**Hand-over after the visit to the data-centre operator**

They link transceivers to patch panels and want a simplex OM5 patch cord: one fibre, 2 m long, an LC plug at each end. Volume is 500,000 cords a year. Technicians swap cords from the aisle with the rack running, without tools, freeing each plug with one finger while its neighbours stay in.

**Fixed by the port (IEC 61754-20)**
- Port hole 4.69 mm square, ports 6.25 mm apart.
- Plug frame 4.42 to 4.52 mm square; latch catch 8.5 to 8.7 mm behind the nose. The latch's ears must drop 0.7 mm to let go.
- Ferrule 1.249 mm, its tip 10.4 mm ahead of the catch when free. Mating pushes it back 0.5 mm, where it must press with 5 to 6 N.

**Fixed by their cable**
- 2.0 mm jacket, aramid yarn, and a 0.9 mm buffered fibre that can slide inside. No bend under 30 mm radius.

**Targets**
- Hold a 44 N pull on the cable from -20 to 70 °C, in room humidity or damp.
- Take a 5 N sideways pull on the cable.
- 500 matings.
- Nothing more than 9 mm above the fibre axis, because of the port row above.
- Nothing stiff beyond 75 mm behind the nose, because of the cabinet door.
- Polished tips must arrive clean.
- Moulded plastics rated UL 94 V-0.
- Factory cost: aim for 1.60 USD a cord.

**Our side**

We are a moulding and small-metalwork shop. Our presses can't run resins that need a melt above 300 °C. Assembly is by hand at benches, with no welding equipment.

## Design

### What the pull and the port ask

Two loads add up in the plug. The cable may pull with 44 N, and the ferrule's spring pushes the body back with about 5.5 N while the plug is mated. The path from cable to latch therefore carries up to 49.5 N, and the glass must carry none of it.

The ferrule must also move while the plug stands still. Mating takes 0.5 mm; I allow 1.6 mm to the rear stop. The buffered fibre follows, so nothing may clamp it to the plug's body.

Width is tight. At 6.25 mm pitch, a rear body 5.4 mm wide leaves 0.85 mm between neighbours.

### Two mouldings that snap together

A sprung ferrule needs a seat in front and a spring stop behind, so the shell has to open somewhere. I split it behind the 12.1 mm frame. The front housing holds the latch, the cone seat and a hexagon pocket. The rear body enters it with a keyed 3.4 mm square spigot.

Glue would add a cure at the bench, and we have no welding. Two side lugs snap into windows instead. A slit above and a keyway below let the housing's sides spread 0.37 mm to pass them. A 0.2 mm seam gives the lugs overtravel.

### Freeing the latch with one finger

The latch ends 13.1 mm behind the nose and the port's face lies at 12.3 mm, so only 0.8 mm shows: too little to press. A longer lever would reach the finger, but its open end would hook other cords as the plug is drawn out.

A trigger leans forward over the latch from behind, overlapping it by 1.6 mm, and its underside cams the latch down. It could sit on its own collar, but that means another million mouldings a year. The cost aim puts it on the rear body. Its ribs reach 8.1 mm above the axis.

The latch swings 16.1° until its heel lands on the housing. That lowers the ears by 1.05 mm, where 0.7 mm is needed.

### Polyamide and its strain

Polyetherimide would suit this plug: it is stiff when hot and takes up little water. It needs a melt well above 300 °C, so it is out. The housing's walls are about 0.5 mm thick. V-0 polycarbonate flows poorly into them; V-0 polyamide 6 fills them. I use it for both bodies.

The latch's neck is 0.82 mm thick and about 3.6 mm long. At full swing the strain is 0.82 × 0.281 rad / (2 × 3.6) = 3.2%. The trigger's stem, 0.5 mm at its root and 3.4 mm long, swings 23.5°: 0.5 × 0.41 / (2 × 3.4) = 3.0%.

A cable pull pushes the neck forward in compression. The neck rises at 15°, so its centre line runs close to the middle of the catch faces. The thrust lifts the ears until the port's roof holds them; the two forces together then act nearly along the neck and bend it little. The mean stress is 49.5 / (3.3 × 0.82) = 18 MPa.

The lugs work harder. Each bears on a flat of 0.37 × 2 mm: 49.5 / (2 × 0.37 × 2) = 33 MPa. A flat 1.4 mm high would see 48 MPa, too much when hot and damp.

### A soft, long spring

The force must stay between 5 and 6 N although lengths vary. I use 0.4 mm stainless wire, 2.5 mm outside, with 15 active coils: 70,000 × 0.4⁴ / (8 × 2.1³ × 15) = 1.61 N/mm. It is 12.6 mm free and 9.7 mm fitted, so it gives 3.4 × 1.61 = 5.5 N when mated. An error of 0.3 mm changes that by 0.5 N. With half the coils it would change by 1 N and leave the window.

At the rear stop the spring is 8.1 mm long. Seventeen turns stack to 6.8 mm, so it doesn't close solid.

### The ferrule's carrier

The bought zirconia ferrule is pressed into a stainless holder turned from 2.8 mm hexagon bar. The hexagon keys it against twist, and a 60° cone centres it on the housing's seat. A PTFE tube on its tail keeps epoxy off the spring and leads the fibre in.

### Holding yarn, not jacket

Crimping the jacket would be simplest, but it would squeeze the fibre that has to slide. The yarn alone is crimped, between a sleeve and a post. A post moulded in plastic would have a 0.45 mm wall under the crimp and would creep, so the post is brass, moulded into the rear body.

The sleeve's barrel closes to a hexagon 3.25 mm across flats. Its neck stays round, with a 2.1 mm bore around the 2.0 mm jacket. Heat-shrink tube joins neck to jacket and ends with the boot, 45.7 mm behind the nose. A slotted elastomer boot covers the joint and softens the bend.

### How each piece is made at a million a year

- **Housing:** moulded. The halves part along the latch and form its outline and the windows; pins core both ends. The gate sits in a sunk flat, so its stub stays clear of the port.
- **Rear body:** moulded round the post. The halves part along the trigger, and a pin cores the spring's pocket.
- **Post and holder:** turned from bar, each in one chucking. The holder's bores step down from the nose so that all are cut from one end.
- **Sleeve:** cold-extruded from aluminium wire and pierced, which wastes little metal.
- **Boot and dust cap:** moulded in V-0 elastomer. The boot's slots open along the mould's pull.
- **Spring:** coiled.

Ferrules, PTFE tube, heat-shrink tube and cable are bought.

### Order at the bench

1. Cut, coil and strip the cable. Thread on boot, heat-shrink tube and crimp sleeve.
2. Press the ferrule into the holder and push on the guide tube.
3. Fan out the yarn; thread on the rear body and the spring.
4. Fill the holder with epoxy, feed the fibre through, cure and cleave.
5. Push the housing over the ferrule until both lugs snap.
6. Crimp the sleeve on the yarn, shrink the tube, push the boot home.
7. Polish, inspect, measure the loss and fit the caps.

### Check against the brief

- **Port fit:** not shown yet. By estimate the frame is 4.45 mm and the catch 8.55 mm in room humidity, within 4.42 to 4.52 mm and 8.5 to 8.7 mm. Polyamide swells as it takes up water, so the mould makes them 4.41 and 8.48 mm, just under the limits, and the housings must take up room humidity before they ship; twice the swelling of room humidity brings them to 4.49 and 8.62 mm. That leaves 0.03 mm for scatter; scatter and swelling are both to be measured, and the mould corrected to suit, before release. Moulded at 4.47 and 8.6 mm, they could reach 4.55 and 8.74 mm in damp air, past the limits.
- **Pitch:** met, 5.4 mm at the widest against 6.25 mm.
- **Release:** met on stroke, 1.05 mm against 0.7 mm. The finger's force is to be tested, and so is whether it spares the neighbours' triggers, 6.25 mm to each side.
- **Ferrule:** tip 10.4 mm ahead of the catch; 5.5 N at 0.5 mm. Met at nominal sizes; the spring's own scatter is to be tested.
- **44 N pull over the whole range:** to be tested. I estimate that lugs with a flat 1.4 mm high would hold it up to about 50 °C, and would leave about 35 N at 70 °C and damp. This is the price of polyamide. The flat is therefore 2 mm high and carries (35 + 5.5) × 2 / 1.4 = 58 N hot and damp, where 49.5 N is needed. The windows, 2.5 mm high, leave about 4.1 mm² of wall beside them, which sees 49.5 / 4.1 = 12 MPa. The latch's ears are then weaker than the lugs: they bear on 2 × 1 × 0.7 = 1.4 mm² at most, against 1.04 mm² for the lower lugs, and so carry up to 40.5 × 1.4 / 1.04 = 55 N. Their hold is to be tested hot and damp. The crimp's grip on the yarn is to be tested.
- **5 N sideways:** at the heat-shrink tube's end the lever to the spigot's root is 33.4 mm, so 167 N·mm / 5.6 mm³ = 30 MPa. The crimp sleeve's neck sees 95 N·mm / 1.23 mm³ = 77 MPa. A tube that ran on to 63.5 mm would give 46 MPa, where I expect a miss hot and damp, and 150 MPa, about where the sleeve's alloy yields. The price of the short tube is less grip on the jacket and a tighter bend at the boot. Strength, grip and bend are to be tested hot and damp.
- **500 matings:** to be tested; both levers work near 3% strain at full stroke.
- **Height:** met, 8.1 mm where 9 mm is allowed.
- **Stiff length:** met, 45.7 mm of the 75 mm.
- **Bend radius:** met in the shipping coil, where no bend is under 45 mm and the limit is 30 mm. Under a square side pull I expect a miss: past the crimp sleeve the boot has 14.4 mm to bend in, and a quarter turn at 30 mm takes 47 mm. The bare cable would bend more tightly, so a longer boot must guide it. That boot would end about 78 mm behind the nose, so its end must stay soft, and its longer lever calls for a stronger spigot and sleeve neck. The bend at the boot under side pull is then to be tested.
- **Clean tips:** a cap covers each tip and stays 0.8 mm clear of its face. It keeps out dust, not water. To be tested.
- **V-0:** the chosen grades carry the rating, but only down to a stated thickness. For walls of 0.3 to 0.5 mm it is to be tested.
- **Cost:** not costed, so the aim of 1.60 USD is open; piece prices and bench time must be added up before release. The trigger on the rear body, the snap joint and the extruded sleeve serve it.

design.py (build123d, millimetres) builds the pieces and their assembly, and ends with product, the parts list, where each made piece names the folder of its shop programs. Its other words: bodies: what moves as one, the first standing still; joins: how the copies of a body hold; joints: a tree, each at 0 in the pose drawn; holds_by: the pair that keeps a setting, or hand, or load; loose: taken away before the rest moves; flexible: thin and springy; stops: copies that meet at the end of a range; followers: pushed along until they touch; springs: their two ends; cables: drawn only; order: each copy with the way it comes from, and how far; show: about six seconds of the product at work; set: formed after fitting; limbs: a latch, tab or flap that bends as part of its piece; yearly: how many are made in a year; spec: the ratings, loads, sizes and flows of such a product; tools: tool points with their payload; tolerances: datums, sizes and fits that matter, by piece.

FILE: design.py
"""LC simplex OM5 patch cord: two latching plugs with sprung ferrules on a coiled 2 mm cable."""
from math import cos, pi, radians, sin, tan

from build123d import *


# In a plug, x runs back from the nose and z up from the fibre. Round pieces are built along z from their front end.
DRAFT = tan(radians(0.6))

# LC face, IEC 61754-20, as room humidity leaves it; the mould makes frame 4.41 and catch 8.48
FRAME, FRAME_R, FRAME_L = 4.45, 0.4, 12.1
NOSE_BORE, NOSE_DEPTH = 3.1, 3.4
CATCH_X, EAR_TOP, OVER_ROOT = 8.55, 5.05, 5.65
ROOT_W, LEVER_W, EAR_W = 3.3, 2.3, 4.3
FERRULE_D, FERRULE_L, FERRULE_OUT, FERRULE_BORE, PEDESTAL_D = 1.249, 6.5, 4.95, 0.127, 0.75
TIP_X = CATCH_X - 10.4

# Strokes, each to its stop; the ears drop 1.05, of which 0.7 frees the plug
TRAVEL, LATCH_SWING, TRIGGER_SWING = 1.6, 16.1, 23.5
LATCH_BEND, TRIGGER_BEND = (5, 3.5), (17.3, 4.3)  # the middles of the necks, about which they swing

# Housing
NOSE_EDGE, ROOT_R, SEAM = 0.25, 0.25, 0.2  # the seam is the lugs' overtravel, and room for the ends of the spread sides
ROOT_X, NOTCH_Z, NOTCH_R, KNEE_R, RAMP_X, RAMP_R = 1.2, 2.6, 0.2, 2, 6.5, 0.5
LATCH_RISE, LATCH_T, CREST = tan(radians(15)), 0.85, (7.1, 4.7)
LEVER_END, LATCH_TIP_Z, LATCH_TIP_R, LATCH_TIP_H = 13.1, 6.7, 0.35, 0.8
NOTCH_X, KNEE_X, HEEL = 3, 2.9, (11.3, 3.99)
EAR_LEAD, EAR_LAND, EAR_H, EAR_NOSE = tan(radians(35)), 0.5, 0.9, 0.2
WINDOW_X, WINDOW_L, WINDOW_H, WINDOW_R, SLIT_X, SLIT_W = 8.9, 1.2, 2.5, 0.2, 4.6, 0.8
MARK_X, MARK_D, MARK_DEPTH = 5, 1.1, 0.1
THROAT_D, POCKET_AF, BORE, BORE_R, MOUTH_EDGE, KEYWAY_W = 2.3, 2.95, 3.45, 0.4, 0.15, 1.3
GATE_X, GATE_FLAT, GATE_DEPTH = 3.5, 1.6, 0.15

# Ferrule holder, guide tube and spring
HOLDER_X = TIP_X + FERRULE_OUT
HOLDER_FACE_D, SEAT_SLOPE, FLANGE_AF, FLANGE_L = 1.9, tan(radians(30)), 2.8, 2.25
PILOT_D, PILOT_END, TAIL_D, HOLDER_L = 1.6, 3.35, 1.3, 5.5
BARB_D, BARB_L = 1.4, 0.7
SOCKET_D, SOCKET_L, SOCKET_EDGE, BUFFER_WAY, FUNNEL_D = 1.235, FERRULE_L - FERRULE_OUT, 0.1, 1, 0.9
GUIDE_D, GUIDE_L = 1.3, 10
SPRING_WIRE, SPRING_D, SPRING_COILS, SPRING_FREE, SPRING_L = 0.4, 2.5, 15, 12.6, 9.7  # 5.5 N when mated, 0.5 back
SPRING_X = HOLDER_X + FLANGE_L

# Rear body
BODY_X = FRAME_L + SEAM
BLOCK, BLOCK_X, BODY_END, BLOCK_EDGE, BACK_EDGE, STEP_H = 5.4, 13.7, 19.2, 0.5, 0.15, 0.9
TRIGGER_X, TRIGGER_TIP_T = 18.4, 0.45
TRIGGER_TIP = (11.5, 7.3)
TRIGGER_CAM = [(13.4, 6.85), (14.2, 5.95), (14.9, 5.4), (16.2, 5.3)]
RIB_FIRST, RIB_PITCH, RIB_ANGLE, RIB_R, RIBS = (16.2, 5.9), 1.05, 143, 0.3, 4
LUG_W, LUG_L, LUG_H, LUG_LAND = 4.25, 1.1, 2.4, 0.3  # inside the windows
SPIGOT_X, SPIGOT, SPIGOT_R, SPRING_ROOM, KEY_W, KEY_H = SPRING_X + TRAVEL, 3.4, 0.1, 2.6, 1.2, 2.15

# Crimp post and crimp sleeve
POST_X = SPRING_X + SPRING_L
POST_L, POST_D, POST_BORE, POST_HEAD_L, POST_TAIL_D, POST_EDGE = 10.1, 3, 1.7, 3.2, 2.6, 0.15
GROOVE_Z, GROOVE_W, GROOVE_D = 1.2, 0.8, 2.4
SLEEVE_X, SLEEVE_L, SLEEVE_D, SLEEVE_BORE = BODY_END + 1.1, 11, 3.7, 3.1
BARREL_L, NECK_Z, NECK_D, NECK_BORE, SHOULDER_T = 5.4, 6.4, 2.7, 2.1, 0.2
CRIMP_L, CRIMP_AF, CRIMP_BORE = 4.6, 3.25, 2.72  # the die's hexagon packs the yarn 0.06 thick

# Boot, heat-shrink tube and dust cap
BOOT_L, BOOT_D, BOOT_KNEE, BOOT_KNEE_D, BOOT_END_D = 26.5, 5.4, 15, 5.1, 4.4
SLOT_FIRST, SLOT_PITCH, SLOT_STAGGER, SLOT_W, BRIDGE = 16.8, 4.1, 1.3, 0.4, 1.1
SHRINK_X, SHRINK_END, SHRINK_WALL = SLEEVE_X + NECK_Z, BODY_END + BOOT_L, 0.3  # the tube ends with the boot
CAP_X, CAP_D, CAP_FLANGE_D, CAP_FLANGE_L = TIP_X - 2.2, 2.95, 4.5, 0.7
BOOT_BORE, BOOT_END_BORE, LIP_BORE, LIP_L, SHRINK_GRIP = 3.5, 2.55, 2.8, 0.9, 0.08
CAP_L, CAP_BORE, CAP_GRIP_D, CAP_FLOOR = HOLDER_X - CAP_X, 1.4, 1.05, 1.4

# Cable
CABLE_D, NOSE_TO_NOSE, AXIS_Z = 2, 200, BLOCK / 2
BUFFER_D, COATING_D, COATING_L, GLASS_D, YARN_D, YARN_BORE = 0.9, 0.25, 0.5, 0.125, 1.4, 1
JACKET_X, BUFFER_END = SLEEVE_X + NECK_Z + 0.2, SHRINK_END - TRAVEL
COIL_AT, COIL_R, COIL_PITCH, COIL_TURNS = (20, 93), 73, 2.3, 4
LEAD_IN = [(-8, 1.5, 3.4), (26, 9.5, 3.7), (58, 26, 3.3)]
LEAD_OUT = [(-56, 76, 1), (-49, 46, 1), (-28, 21, 1), (0, 8, 1.1)]


def turned(*outline):
    """A solid of revolution about z from (diameter, z) corners."""
    with BuildPart() as part:
        with BuildSketch(Plane.XZ):
            Polygon(*[(d / 2, z) for d, z in outline], align=None)
        revolve(axis=Axis.Z)
    return part.part


def tube(outer, inner, length):
    return turned((inner, 0), (outer, 0), (outer, length), (inner, length))


def along(x):
    """Lays a round piece on the fibre's axis, its front end at x."""
    return Location((x, 0, 0), (0, 90, 0))


def seat_d(z):
    """Diameter of the seating cone, z behind the holder's face."""
    return HOLDER_FACE_D + 2 * SEAT_SLOPE * z


def on_latch(x, up=0):
    """A point of the latch's rising underside, or above it."""
    return x, NOTCH_Z + (x - NOTCH_X) * LATCH_RISE + up


def drafted_square(side, start, end):
    """A square with round corners from x = start to x = end, which has that side at the spigot's tip and widens rearward."""
    with BuildPart() as part:
        for x in (start, end):
            with BuildSketch(Plane.YZ.offset(x)):
                width = side + 2 * DRAFT * (x - SPIGOT_X)
                RectangleRounded(width, width, BORE_R)
        loft(ruled=True)
    return part.part


def housing_bore():
    """The room in the housing: nose bore, throat, cone seat, hexagon pocket, and the slit square bore that takes the spigot."""
    step = SPIGOT_X - 0.2
    with BuildPart() as room:
        with BuildSketch(Plane.YZ.offset(NOSE_DEPTH)):
            RegularPolygon(POCKET_AF / 2, 6, major_radius=False, rotation=30)
        extrude(amount=step - NOSE_DEPTH)
        add(along(HOLDER_X) * turned((0, 0), (seat_d(0), 0), (seat_d(step), step), (0, step)), mode=Mode.INTERSECT)
        add(along(0) * turned((0, 0), (NOSE_BORE + DRAFT * NOSE_DEPTH, 0), (NOSE_BORE - DRAFT * NOSE_DEPTH, NOSE_DEPTH),
                              (THROAT_D, NOSE_DEPTH), (THROAT_D, step), (0, step)))
        add(drafted_square(BORE, step, FRAME_L))
        with BuildSketch(Plane.YZ.offset(FRAME_L)):  # leads the lugs in
            mouth = BORE + 2 * (DRAFT * (FRAME_L - SPIGOT_X) + MOUTH_EDGE)
            RectangleRounded(mouth, mouth, BORE_R + MOUTH_EDGE)
        extrude(amount=-1, taper=20)
        for width, way in ((SLIT_W, 1), (KEYWAY_W, -1)):  # slit and keyway leave two long sides, which spread over the lugs
            with BuildSketch(Plane.XY):
                flare = width / 2 + DRAFT * (FRAME_L - SLIT_X)
                Polygon((SLIT_X, -width / 2), (FRAME_L, -flare), (FRAME_L, flare), (SLIT_X, width / 2), align=None)
                with Locations((SLIT_X, 0)):
                    Circle(width / 2)
            extrude(amount=way * FRAME / 2)
    return room.part


def make_housing():
    top, root_top = FRAME / 2, OVER_ROOT - FRAME / 2
    tip, land = LEVER_END - LATCH_TIP_R, (CATCH_X - EAR_LAND, EAR_TOP)
    ear_front = land[0] - EAR_H / EAR_LEAD
    with BuildPart() as housing:
        with BuildSketch(Plane.YZ):
            RectangleRounded(FRAME, FRAME, FRAME_R)
        extrude(amount=FRAME_L)
        chamfer(housing.faces().sort_by(Axis.X)[0].edges(), NOSE_EDGE)
        with BuildSketch(Plane.XZ) as root:  # root block, flexing neck and ramp
            Polygon((ROOT_X, 0), (RAMP_X, 0), (RAMP_X, top), (NOTCH_X, top), on_latch(NOTCH_X), on_latch(CATCH_X), (CATCH_X, EAR_TOP),
                    land, CREST, on_latch(RAMP_X, LATCH_T), (KNEE_X, root_top), (ROOT_X, root_top), align=None)
            for corner, r in (((ROOT_X, root_top), ROOT_R), ((NOTCH_X, top), NOTCH_R), (on_latch(NOTCH_X), NOTCH_R),
                              ((KNEE_X, root_top), KNEE_R), (on_latch(RAMP_X, LATCH_T), RAMP_R)):
                fillet(root.vertices().sort_by_distance(corner)[0], r)
        extrude(amount=ROOT_W / 2, both=True)
        with BuildSketch(Plane.XZ):  # lever, with a round tip for the trigger
            Polygon(on_latch(CATCH_X), HEEL, (LEVER_END, LATCH_TIP_Z - LATCH_TIP_H), (LEVER_END, LATCH_TIP_Z), (tip, LATCH_TIP_Z + 0.1), land, align=None)
            with Locations((tip, LATCH_TIP_Z)):
                Circle(LATCH_TIP_R)
        extrude(amount=LEVER_W / 2, both=True)
        with BuildSketch(Plane.XZ):  # ears: a lead-in in front, an upright catch behind
            Polygon((ear_front, EAR_TOP - EAR_H - EAR_NOSE), on_latch(CATCH_X), (CATCH_X, EAR_TOP), land, (ear_front, EAR_TOP - EAR_H), align=None)
        extrude(amount=EAR_W / 2, both=True)
        add(housing_bore(), mode=Mode.SUBTRACT)
        with BuildSketch(Plane.XZ):  # windows for the lugs, and a sunk flat that keeps the gate's stub out of the port's way
            with Locations((WINDOW_X, 0)):
                RectangleRounded(WINDOW_L, WINDOW_H, WINDOW_R)
            with Locations((GATE_X, -top)):
                Rectangle(GATE_FLAT, 2 * GATE_DEPTH)
        extrude(amount=top, both=True, mode=Mode.SUBTRACT)
        with BuildSketch(Plane.XZ.offset(top)), Locations((MARK_X, 0)):  # sunk pad for the ejector
            Circle(MARK_D / 2)
        extrude(amount=-MARK_DEPTH, mode=Mode.SUBTRACT)
    return housing.part


def spring_pocket():
    depth = POST_X - SPIGOT_X
    return along(SPIGOT_X) * turned((0, 0), (SPRING_ROOM + 2 * DRAFT * depth, 0), (SPRING_ROOM, depth), (0, depth))


def make_rear_body():
    top, back = BLOCK / 2, BODY_END - BACK_EDGE
    catch = WINDOW_X + WINDOW_L / 2
    ribs = [Vector(RIB_FIRST) + Vector(RIB_PITCH * k, 0).rotate(Axis.Z, RIB_ANGLE) for k in range(RIBS)]
    with BuildPart() as body:
        with BuildSketch(Plane.XY):  # two snap lugs, ramped in front
            Polygon((catch - LUG_L, 0), (catch, 0), (catch, LUG_W / 2), (catch - LUG_LAND, LUG_W / 2), (catch - LUG_L, SPIGOT / 2), align=None)
            mirror(about=Plane.XZ)
        extrude(amount=LUG_H / 2, both=True)
        fillet(body.edges().filter_by(Axis.Y).group_by(Axis.X)[-1], WINDOW_R)
        add(drafted_square(SPIGOT, SPIGOT_X, BODY_X))
        with BuildSketch(Plane.YZ.offset(BODY_X)):  # a neck of the frame's size, and two tabs that stop on the port
            RectangleRounded(FRAME, FRAME, FRAME_R)
            with Locations((0, (STEP_H - FRAME) / 2)):
                Rectangle(BLOCK, STEP_H)
        extrude(amount=BLOCK_X - BODY_X)
        fillet(body.faces().filter_by(Plane.YZ).sort_by(Axis.X)[-2].inner_wires()[0].edges(), SPIGOT_R)
        with Locations((SPIGOT_X, 0, 0)):  # the key lets the spigot in one way up only
            Box(BODY_X - SPIGOT_X, KEY_W, KEY_H, align=(Align.MIN, Align.CENTER, Align.MAX))
        with BuildSketch(Plane.YZ.offset(BLOCK_X)) as block:
            Rectangle(BLOCK, BLOCK)
            chamfer(block.vertices().group_by(Axis.Y)[-1], BLOCK_EDGE)
            fillet(block.vertices().group_by(Axis.Y)[0], FRAME_R)
        extrude(amount=BODY_END - BLOCK_X)
        chamfer(body.faces().sort_by(Axis.X)[-1].edges(), BACK_EDGE)
        with BuildSketch(Plane.XZ) as trigger:  # an arm that tapers from its root, with a cam underneath and ribs for the finger
            with BuildLine():
                Polyline(TRIGGER_CAM[-1], (TRIGGER_X, top), (BLOCK_X, top), (BLOCK_X, 0), (back, 0), (back, top), ribs[0], ribs[-1],
                         Vector(TRIGGER_TIP) + (0, TRIGGER_TIP_T), TRIGGER_TIP)
                Spline(TRIGGER_TIP, *TRIGGER_CAM, tangents=[(1, 0), (1, -1)])
            make_face()
            fillet(trigger.vertices().sort_by_distance((TRIGGER_X, top))[0], ROOT_R)
            with Locations(*ribs):
                Circle(RIB_R)
        extrude(amount=LEVER_W / 2, both=True)
        add(spring_pocket(), mode=Mode.SUBTRACT)
        add(along(POST_X) * make_crimp_post(bored=False), mode=Mode.SUBTRACT)
    return body.part


def make_crimp_post(bored=True):
    # The knurls that key the head in the moulding and bite the yarn on the tail are drawn plain
    with BuildPart() as post:
        add(turned((0, 0), (POST_D, 0), (POST_D, POST_HEAD_L), (POST_TAIL_D, POST_HEAD_L), (POST_TAIL_D, POST_L), (0, POST_L)))
        chamfer(post.faces().sort_by(Axis.Z)[-1].edges(), POST_EDGE)
        add(Pos(0, 0, GROOVE_Z) * tube(POST_D, GROOVE_D, GROOVE_W), mode=Mode.SUBTRACT)
        if bored:
            Hole(POST_BORE / 2)
    return post.part


def make_ferrule_holder():
    """The ferrule is pressed down to the socket's flat floor, and the buffer is potted in the bore behind it."""
    with BuildPart() as holder:
        with BuildSketch():
            RegularPolygon(FLANGE_AF / 2, 6, major_radius=False)
        extrude(amount=HOLDER_L)
        add(turned((SOCKET_D + 2 * SOCKET_EDGE, 0), (HOLDER_FACE_D, 0), (seat_d(FLANGE_L), FLANGE_L), (PILOT_D, FLANGE_L), (PILOT_D, PILOT_END),
                   (TAIL_D, PILOT_END), (TAIL_D, HOLDER_L - BARB_L), (BARB_D, HOLDER_L - BARB_L), (TAIL_D, HOLDER_L),
                   (BUFFER_WAY, HOLDER_L), (BUFFER_WAY, SOCKET_L), (SOCKET_D, SOCKET_L), (SOCKET_D, SOCKET_EDGE)), mode=Mode.INTERSECT)
    return holder.part


def make_crimp_sleeve(crimped=True):
    with BuildPart() as sleeve:
        add(turned((SLEEVE_BORE, 0), (SLEEVE_D, 0), (SLEEVE_D, BARREL_L), (NECK_D, NECK_Z), (NECK_D, SLEEVE_L),
                   (NECK_BORE, SLEEVE_L), (NECK_BORE, NECK_Z - SHOULDER_T), (SLEEVE_BORE, BARREL_L - SHOULDER_T)))
        if crimped:  # the barrel closes on the yarn; the neck stays round, so that the buffer slides in the jacket
            add(tube(SLEEVE_D, CRIMP_BORE, CRIMP_L))
            with BuildSketch():
                Circle(SLEEVE_D)
                RegularPolygon(CRIMP_AF / 2, 6, major_radius=False, mode=Mode.SUBTRACT)
            extrude(amount=CRIMP_L, mode=Mode.SUBTRACT)
    return sleeve.part


def boot_bore():
    """A lip at the mouth drops in front of the crimp sleeve; the far end closes in on the heat-shrink tube."""
    seat, neck_end = SLEEVE_X - BODY_END, SLEEVE_X + SLEEVE_L - BODY_END
    return turned((0, 0), (BOOT_BORE, 0), (LIP_BORE, LIP_L / 2), (LIP_BORE, LIP_L), (BOOT_BORE, seat),
                  (BOOT_BORE - 2 * DRAFT * (neck_end - seat), neck_end), (BOOT_END_BORE, BOOT_L), (0, BOOT_L))


def make_boot():
    with BuildPart() as boot:
        with BuildSketch(Plane.XZ) as side:
            with BuildLine():
                ThreePointArc((BOOT_D / 2, 0), (BOOT_KNEE_D / 2, BOOT_KNEE), (BOOT_END_D / 2, BOOT_L))
                Polyline((BOOT_END_D / 2, BOOT_L), (0, BOOT_L), (0, 0), (BOOT_D / 2, 0))
            make_face()
            fillet(side.vertices().sort_by(Axis.X)[-2:], 0.25)
        revolve(axis=Axis.Z)
        add(boot_bore(), mode=Mode.SUBTRACT)
        for z in (SLOT_FIRST, SLOT_FIRST + SLOT_PITCH):  # pairs of slots, in turn at the sides and at top and bottom
            for stagger, angle in ((0, 90), (SLOT_STAGGER, 0)):
                with Locations((0, 0, z + stagger)), PolarLocations(BRIDGE / 2, 2, angle):
                    Box(BOOT_D, BOOT_D, SLOT_W, align=(Align.MIN, Align.CENTER, Align.CENTER), mode=Mode.SUBTRACT)
    return boot.part


def make_dust_cap():
    neck = CAP_FLANGE_L + 0.5
    with BuildPart() as cap:
        add(turned((0, 0), (CAP_FLANGE_D, 0), (CAP_FLANGE_D, CAP_FLANGE_L), (CAP_D + 0.3, neck - 0.3), (CAP_D, neck),
                   (CAP_D - 2 * DRAFT * (CAP_L - neck), CAP_L), (CAP_BORE + 0.2, CAP_L), (CAP_GRIP_D - 0.1, CAP_L - 1), (0, CAP_L - 1)))
        fillet(cap.faces().sort_by(Axis.Z)[0].edges(), 0.2)
        with BuildSketch(Plane.XY.offset(CAP_FLOOR)):  # three flats grip the ferrule, and the air leaves between them
            Circle(CAP_BORE / 2)
            RegularPolygon(CAP_GRIP_D / 2, 3, major_radius=False, mode=Mode.INTERSECT)
        extrude(amount=CAP_L, mode=Mode.SUBTRACT)
    return cap.part


def make_spring():
    return tube(SPRING_D, SPRING_D - 2 * SPRING_WIRE, SPRING_L)


def make_ferrule():
    # The tip is polished to a dome 0.005 high once the fibre is bonded, and is drawn flat
    return turned((FERRULE_BORE, 0), (PEDESTAL_D, 0), (FERRULE_D, 0.4), (FERRULE_D, FERRULE_L - 0.15), (FERRULE_D - 0.1, FERRULE_L),
                  (FUNNEL_D, FERRULE_L), (FERRULE_BORE, FERRULE_L - 0.9))


def make_guide_tube():
    """As stretched over the holder's tail; behind it, its bore runs flush with the holder's and leads the fibre in."""
    tail = HOLDER_L - PILOT_END
    inside = [(TAIL_D, 0), (TAIL_D, tail), (BUFFER_WAY, tail + 0.3), (BUFFER_WAY, GUIDE_L)]
    return turned(*inside, *[(d + GUIDE_D - BUFFER_WAY, z) for d, z in reversed(inside)])


def make_heat_shrink():
    """As shrunk on the sleeve's neck and the jacket; left free it would close to 1.6."""
    neck = SLEEVE_L - NECK_Z
    under = [(NECK_D, 0), (NECK_D, neck), (CABLE_D, neck + 1), (CABLE_D, SHRINK_END - SHRINK_X)]
    inside = [(d - SHRINK_GRIP, z) for d, z in under]
    return turned(*inside, *[(d + 2 * SHRINK_WALL, z) for d, z in reversed(inside)])


def make_cable_end():
    """The length of jacket and yarn that lies in the sleeve's neck and is gripped by the heat-shrink tube."""
    return tube(CABLE_D, YARN_BORE, SHRINK_END - JACKET_X)


def make_yarn():
    """The cable's aramid, fanned out from the jacket's end over the post."""
    post_end, jacket = POST_X + POST_L - SLEEVE_X, JACKET_X - SLEEVE_X
    return turned((POST_TAIL_D, 0), (CRIMP_BORE, 0), (CRIMP_BORE, post_end + 0.1), (YARN_D, jacket), (YARN_BORE, jacket), (POST_TAIL_D, post_end))


def make_fibre():
    """The fibre's stripped end: glass in the ferrule, a little coating, and buffer, which is potted in the holder and slides in the yarn."""
    tail, end = FERRULE_L + COATING_L, BUFFER_END - TIP_X
    return turned((0, 0), (GLASS_D, 0), (GLASS_D, FERRULE_L), (COATING_D, FERRULE_L), (COATING_D, tail), (BUFFER_D, tail), (BUFFER_D, end), (0, end))


def spot(way, x, z=0):
    """A point of the plug whose cable leaves toward +x (way 1) or -x (way -1)."""
    return [way * (x - NOSE_TO_NOSE / 2), 0, AXIS_Z + z]

def coil_point(angle):
    """The turns lie two wide and two high; at the front of the coil each steps into the next one's place."""
    inward, down, outward = [(1 - cos(pi * min(max((angle - start) / 45, 0), 1))) / 2 for start in (270, 585, 900)]
    r = COIL_R + COIL_PITCH * (0.5 - inward + outward)
    return COIL_AT[0] + r * cos(radians(angle)), COIL_AT[1] + r * sin(radians(angle)), CABLE_D / 2 + COIL_PITCH * (1 - down)


def cable_run(first, last, x):
    """The way from x in one plug, round the coil, to x in the other; first and last are the bodies that hold the ends."""
    coil = [coil_point(angle) for angle in range(-30, 360 * COIL_TURNS - 180, 15)]
    points = [Vector(point) for point in (spot(1, SHRINK_END), *LEAD_IN, *coil, *LEAD_OUT, spot(-1, SHRINK_END))]
    between = [["cord", b, ((b - a) / (b - a).length ** 2 + (c - b) / (c - b).length ** 2).normalized()]
               for a, b, c in zip(points, points[1:], points[2:])]
    return [[first, spot(1, x), [1, 0, 0]], *between, [last, spot(-1, x), [1, 0, 0]]]


def in_both(piece, place=Location()):
    return [Location(spot(way, 0), (0, 0, angle)) * place * piece for way, angle in ((1, 0), (-1, 180))]

if __name__ == "__main__":
    assembly = Compound(children=[
        *in_both(make_housing()),  # Housing
        *in_both(make_rear_body()),  # Rear body
        *in_both(make_crimp_post(), along(POST_X)),  # Crimp post
        *in_both(make_ferrule_holder(), along(HOLDER_X)),  # Ferrule holder
        *in_both(make_ferrule(), along(TIP_X)),  # Ferrule
        *in_both(make_guide_tube(), along(HOLDER_X + PILOT_END)),  # Guide tube
        *in_both(make_spring(), along(SPRING_X)),  # Spring
        *in_both(make_crimp_sleeve(), along(SLEEVE_X)),  # Crimp sleeve
        *in_both(make_heat_shrink(), along(SHRINK_X)),  # Heat-shrink tube
        *in_both(make_boot(), along(BODY_END)),  # Boot
        *in_both(make_dust_cap(), along(CAP_X)),  # Dust cap
        *in_both(make_cable_end(), along(JACKET_X)),  # Cable end
        *in_both(make_yarn(), along(SLEEVE_X)),  # Aramid yarn
        *in_both(make_fibre(), along(TIP_X)),  # Fibre
    ])

ENDS = [(1, 1), (2, -1)]  # a plug's number, and the way from its nose to its cable
CABLE = "simplex OM5 cable, 2.0 mm jacket with aramid yarn, 2 m"
GREEN, BEIGE, WHITE = "#4fad32 plastic", "#d9d4c5 plastic", "white plastic"


def plug_steps(n, way):
    front, back = [-way, 0, 0], [way, 0, 0]
    return [
        # The cable is bought with the fibre in it, and is stripped
        {"group": f"cable {n}", "steps": [{"put": [f"Fibre-{n}"]}, {"put": [f"Cable end-{n}"], "from": back, "travel": 40}]},
        {"put": [f"@cable {n}"], "from": [0, 0, 1], "travel": 10},
        # The rear body is moulded round the post, not pushed on it
        {"group": f"body {n}", "steps": [{"put": [f"Crimp post-{n}"]}, {"put": [f"Rear body-{n}"], "from": front, "travel": 10}]},
        {"put": [f"@body {n}"], "from": front, "travel": 30},
        {"put": [f"Spring-{n}"], "from": front, "travel": 18},
        {"group": f"ferrule {n}", "steps": [{"put": [f"Ferrule holder-{n}"]}, {"put": [f"Ferrule-{n}"], "from": front, "travel": 4},
                                            {"put": [f"Guide tube-{n}"], "from": back, "travel": 4}]},
        {"put": [f"@ferrule {n}"], "from": front, "travel": 20},
        {"put": [f"Housing-{n}"], "from": front, "travel": 18},
        {"put": [f"Aramid yarn-{n}"], "in_place": "opened"},
        # These three are threaded on the jacket first of all, and wait there until they are slid forward
        *[{"put": [f"{piece}-{n}"], "from": back, "travel": 50} for piece in ("Crimp sleeve", "Heat-shrink tube", "Boot")],
        {"put": [f"Dust cap-{n}"], "from": front, "travel": 8},
    ]


def both(joint, value, seconds):
    return {"move": {f"{joint} {n}": value for n, _ in ENDS}, "seconds": seconds}


product = {
    "name": "LC simplex OM5 fibre patch cord",
    "yearly": 500000,
    "pieces": {
        "Housing": {"folder": "housing", "material": "PA6 V0", "finish": BEIGE},
        "Rear body": {"folder": "rear_body", "material": "PA6 V0", "finish": BEIGE},
        "Crimp post": {"folder": "crimp_post", "material": "brass C360", "finish": "brass"},
        "Ferrule holder": {"folder": "ferrule_holder", "material": "stainless steel 303", "finish": "stainless steel"},
        "Spring": {"folder": "spring", "material": "stainless steel 304", "finish": "stainless steel"},
        "Crimp sleeve": {"folder": "crimp_sleeve", "material": "aluminium 6061-T4", "finish": "aluminium", "set": True},
        "Boot": {"folder": "boot", "material": "TPE", "finish": WHITE},  # a V0 grade
        "Dust cap": {"folder": "dust_cap", "material": "TPE", "finish": WHITE},  # a V0 grade
        "Ferrule": {"bought": "LC zirconia ferrule 1.249 x 6.5, bore 0.127", "material": "zirconia ceramic", "finish": "white ceramic", "grams": 0.05},
        "Guide tube": {"bought": "PTFE tube 1.3 x 1, 10 long", "material": "PTFE", "finish": WHITE, "grams": 0.015, "flexible": True},
        "Heat-shrink tube": {"bought": "thin-wall heat-shrink tube 3.2, 2:1, 19 long", "material": "polyolefin", "finish": WHITE, "grams": 0.04, "flexible": True},
        # The next three are the stripped ends of one bought cable: jacket, loose yarn, and glass in its plastic buffer
        "Cable end": {"bought": CABLE, "material": "PVC", "finish": GREEN, "grams": 0.07},
        "Aramid yarn": {"bought": CABLE, "material": "aramid fabric", "finish": "yellow fabric", "grams": 0.01},
        "Fibre": {"bought": "OM5 50/125 fibre in 0.9 tight buffer, the cable's core", "material": "glass", "finish": WHITE, "grams": 0.03},
    },
    "bodies": {
        "cord": ["Housing-1"],  # both plugs and the limp cable between them lie still as one
        **{f"ferrule {n}": [f"{piece}-{n}" for piece in ("Ferrule holder", "Ferrule", "Guide tube", "Fibre")] for n, _ in ENDS},
        **{f"cap {n}": [f"Dust cap-{n}"] for n, _ in ENDS},
    },
    "joins": [[f"{one}-{n}", f"{other}-{n}", how] for n, _ in ENDS for one, other, how in (
        ("Housing", "Rear body", "snap"), ("Rear body", "Crimp post", "overmould"),
        ("Aramid yarn", "Crimp post", "crimp"), ("Crimp sleeve", "Aramid yarn", "crimp"),
        ("Heat-shrink tube", "Crimp sleeve", "press"), ("Heat-shrink tube", "Cable end", "press"),  # shrunk on by heat
        ("Boot", "Crimp sleeve", "press"), ("Guide tube", "Ferrule holder", "press"),  # stretched over the sleeve and over a barb
        ("Ferrule", "Ferrule holder", "press"), ("Fibre", "Ferrule", "glue"), ("Fibre", "Ferrule holder", "glue"),
    )],
    "joints": [joint for n, way in ENDS for joint in (
        {"name": f"ferrule {n}", "type": "slide", "on": "cord", "moves": f"ferrule {n}", "at": spot(way, SPRING_X), "axis": [way, 0, 0],
         "range": [0, TRAVEL]},
        {"name": f"cap {n}", "type": "slide", "on": f"ferrule {n}", "moves": f"cap {n}", "at": spot(way, 0), "axis": [-way, 0, 0],
         "range": [0, 10], "loose": True, "holds_by": [f"Dust cap-{n}", f"Ferrule-{n}"]},
    )],
    # Latch and trigger bend all along their thin necks, not about one line
    "limbs": [limb for n, way in ENDS for limb in (
        {"name": f"latch {n}", "of": f"Housing-{n}", "box": [[LATCH_BEND[0], -EAR_W, NOTCH_Z], [BODY_END, EAR_W, 9]],
         "at": spot(way, *LATCH_BEND), "axis": [0, way, 0], "range": [0, LATCH_SWING]},
        {"name": f"trigger {n}", "of": f"Rear body-{n}", "box": [[CATCH_X, -LEVER_W, TRIGGER_BEND[1]], [BODY_END, LEVER_W, 9]],
         "at": spot(way, *TRIGGER_BEND), "axis": [0, -way, 0], "range": [0, TRIGGER_SWING]},
    )],
    "followers": [{"joint": f"latch {n}", "between": [f"latch {n}", f"trigger {n}"], "toward": -1} for n, _ in ENDS],
    "stops": [stop for n, _ in ENDS for stop in (
        {"joint": f"ferrule {n}", "at": 0, "between": [f"Ferrule holder-{n}", f"Housing-{n}"]},
        {"joint": f"ferrule {n}", "at": TRAVEL, "between": [f"Ferrule holder-{n}", f"Rear body-{n}"]},
        {"joint": f"latch {n}", "at": LATCH_SWING, "between": [f"latch {n}", f"Housing-{n}"]},
    )],
    "springs": [{"copy": f"Spring-{n}", "from": [f"ferrule {n}", spot(way, SPRING_X)], "to": ["cord", spot(way, POST_X)]} for n, way in ENDS],
    "cables": [{"d": CABLE_D, "finish": GREEN, "through": cable_run("cord", "cord", SHRINK_END)},
               {"d": BUFFER_D, "finish": WHITE, "through": cable_run("ferrule 1", "ferrule 2", BUFFER_END)}],  # inside the jacket
    "order": [step for end in ENDS for step in plug_steps(*end)],
    "show": [both("cap", 10, 1), both("ferrule", TRAVEL, 0.8), both("trigger", TRIGGER_SWING, 1.2),
             both("ferrule", 0, 0.8), both("trigger", 0, 1.2), both("cap", 0, 1)],
    "tolerances": {
        "Housing": {  # the LC face, from the nose
            "datums": [[0, FRAME / 2 - FRAME_R, 0], [ROOT_X, LEVER_W / 2, -FRAME / 2], [MARK_X, FRAME / 2, 0]],
            "features": [{"at": at, "place": 0.05} for at in ([CATCH_X, EAR_W / 2 - 0.2, EAR_TOP - EAR_H / 2], [NOSE_DEPTH, NOSE_BORE / 2 - 0.2, 0],
                                                              [ROOT_X / 2, 0, FRAME / 2], [ROOT_X, -FRAME / 2, 0])]},
        "Ferrule holder": {  # the ferrule's press fit
            "datums": [[SPRING_D / 2, 0, FLANGE_L], [SOCKET_D / 2, 0, 2 * SOCKET_EDGE]],
            "features": [{"at": [SOCKET_D / 2, 0, SOCKET_L / 2], "size": "H7"}]}},
    "spec": {
        "mates": [["Housing-1", "LC plug"], ["Housing-2", "LC plug"]],
        "swap": {"pull": [1, 0, 0], "grip": "Rear body-1", "release": "trigger 1", "tools": False},
        "work": [{"drive": "trigger 1", "by": "finger", "out": "latch 1", "travel": 16}],
        "loads": [{"on": "Crimp post-1", "newtons": 44, "way": [1, 0, 0]}],
        "grams": 10,  # 3 in the plugs and 7 in the cable between them
        "celsius": [-20, 70],
    },
}
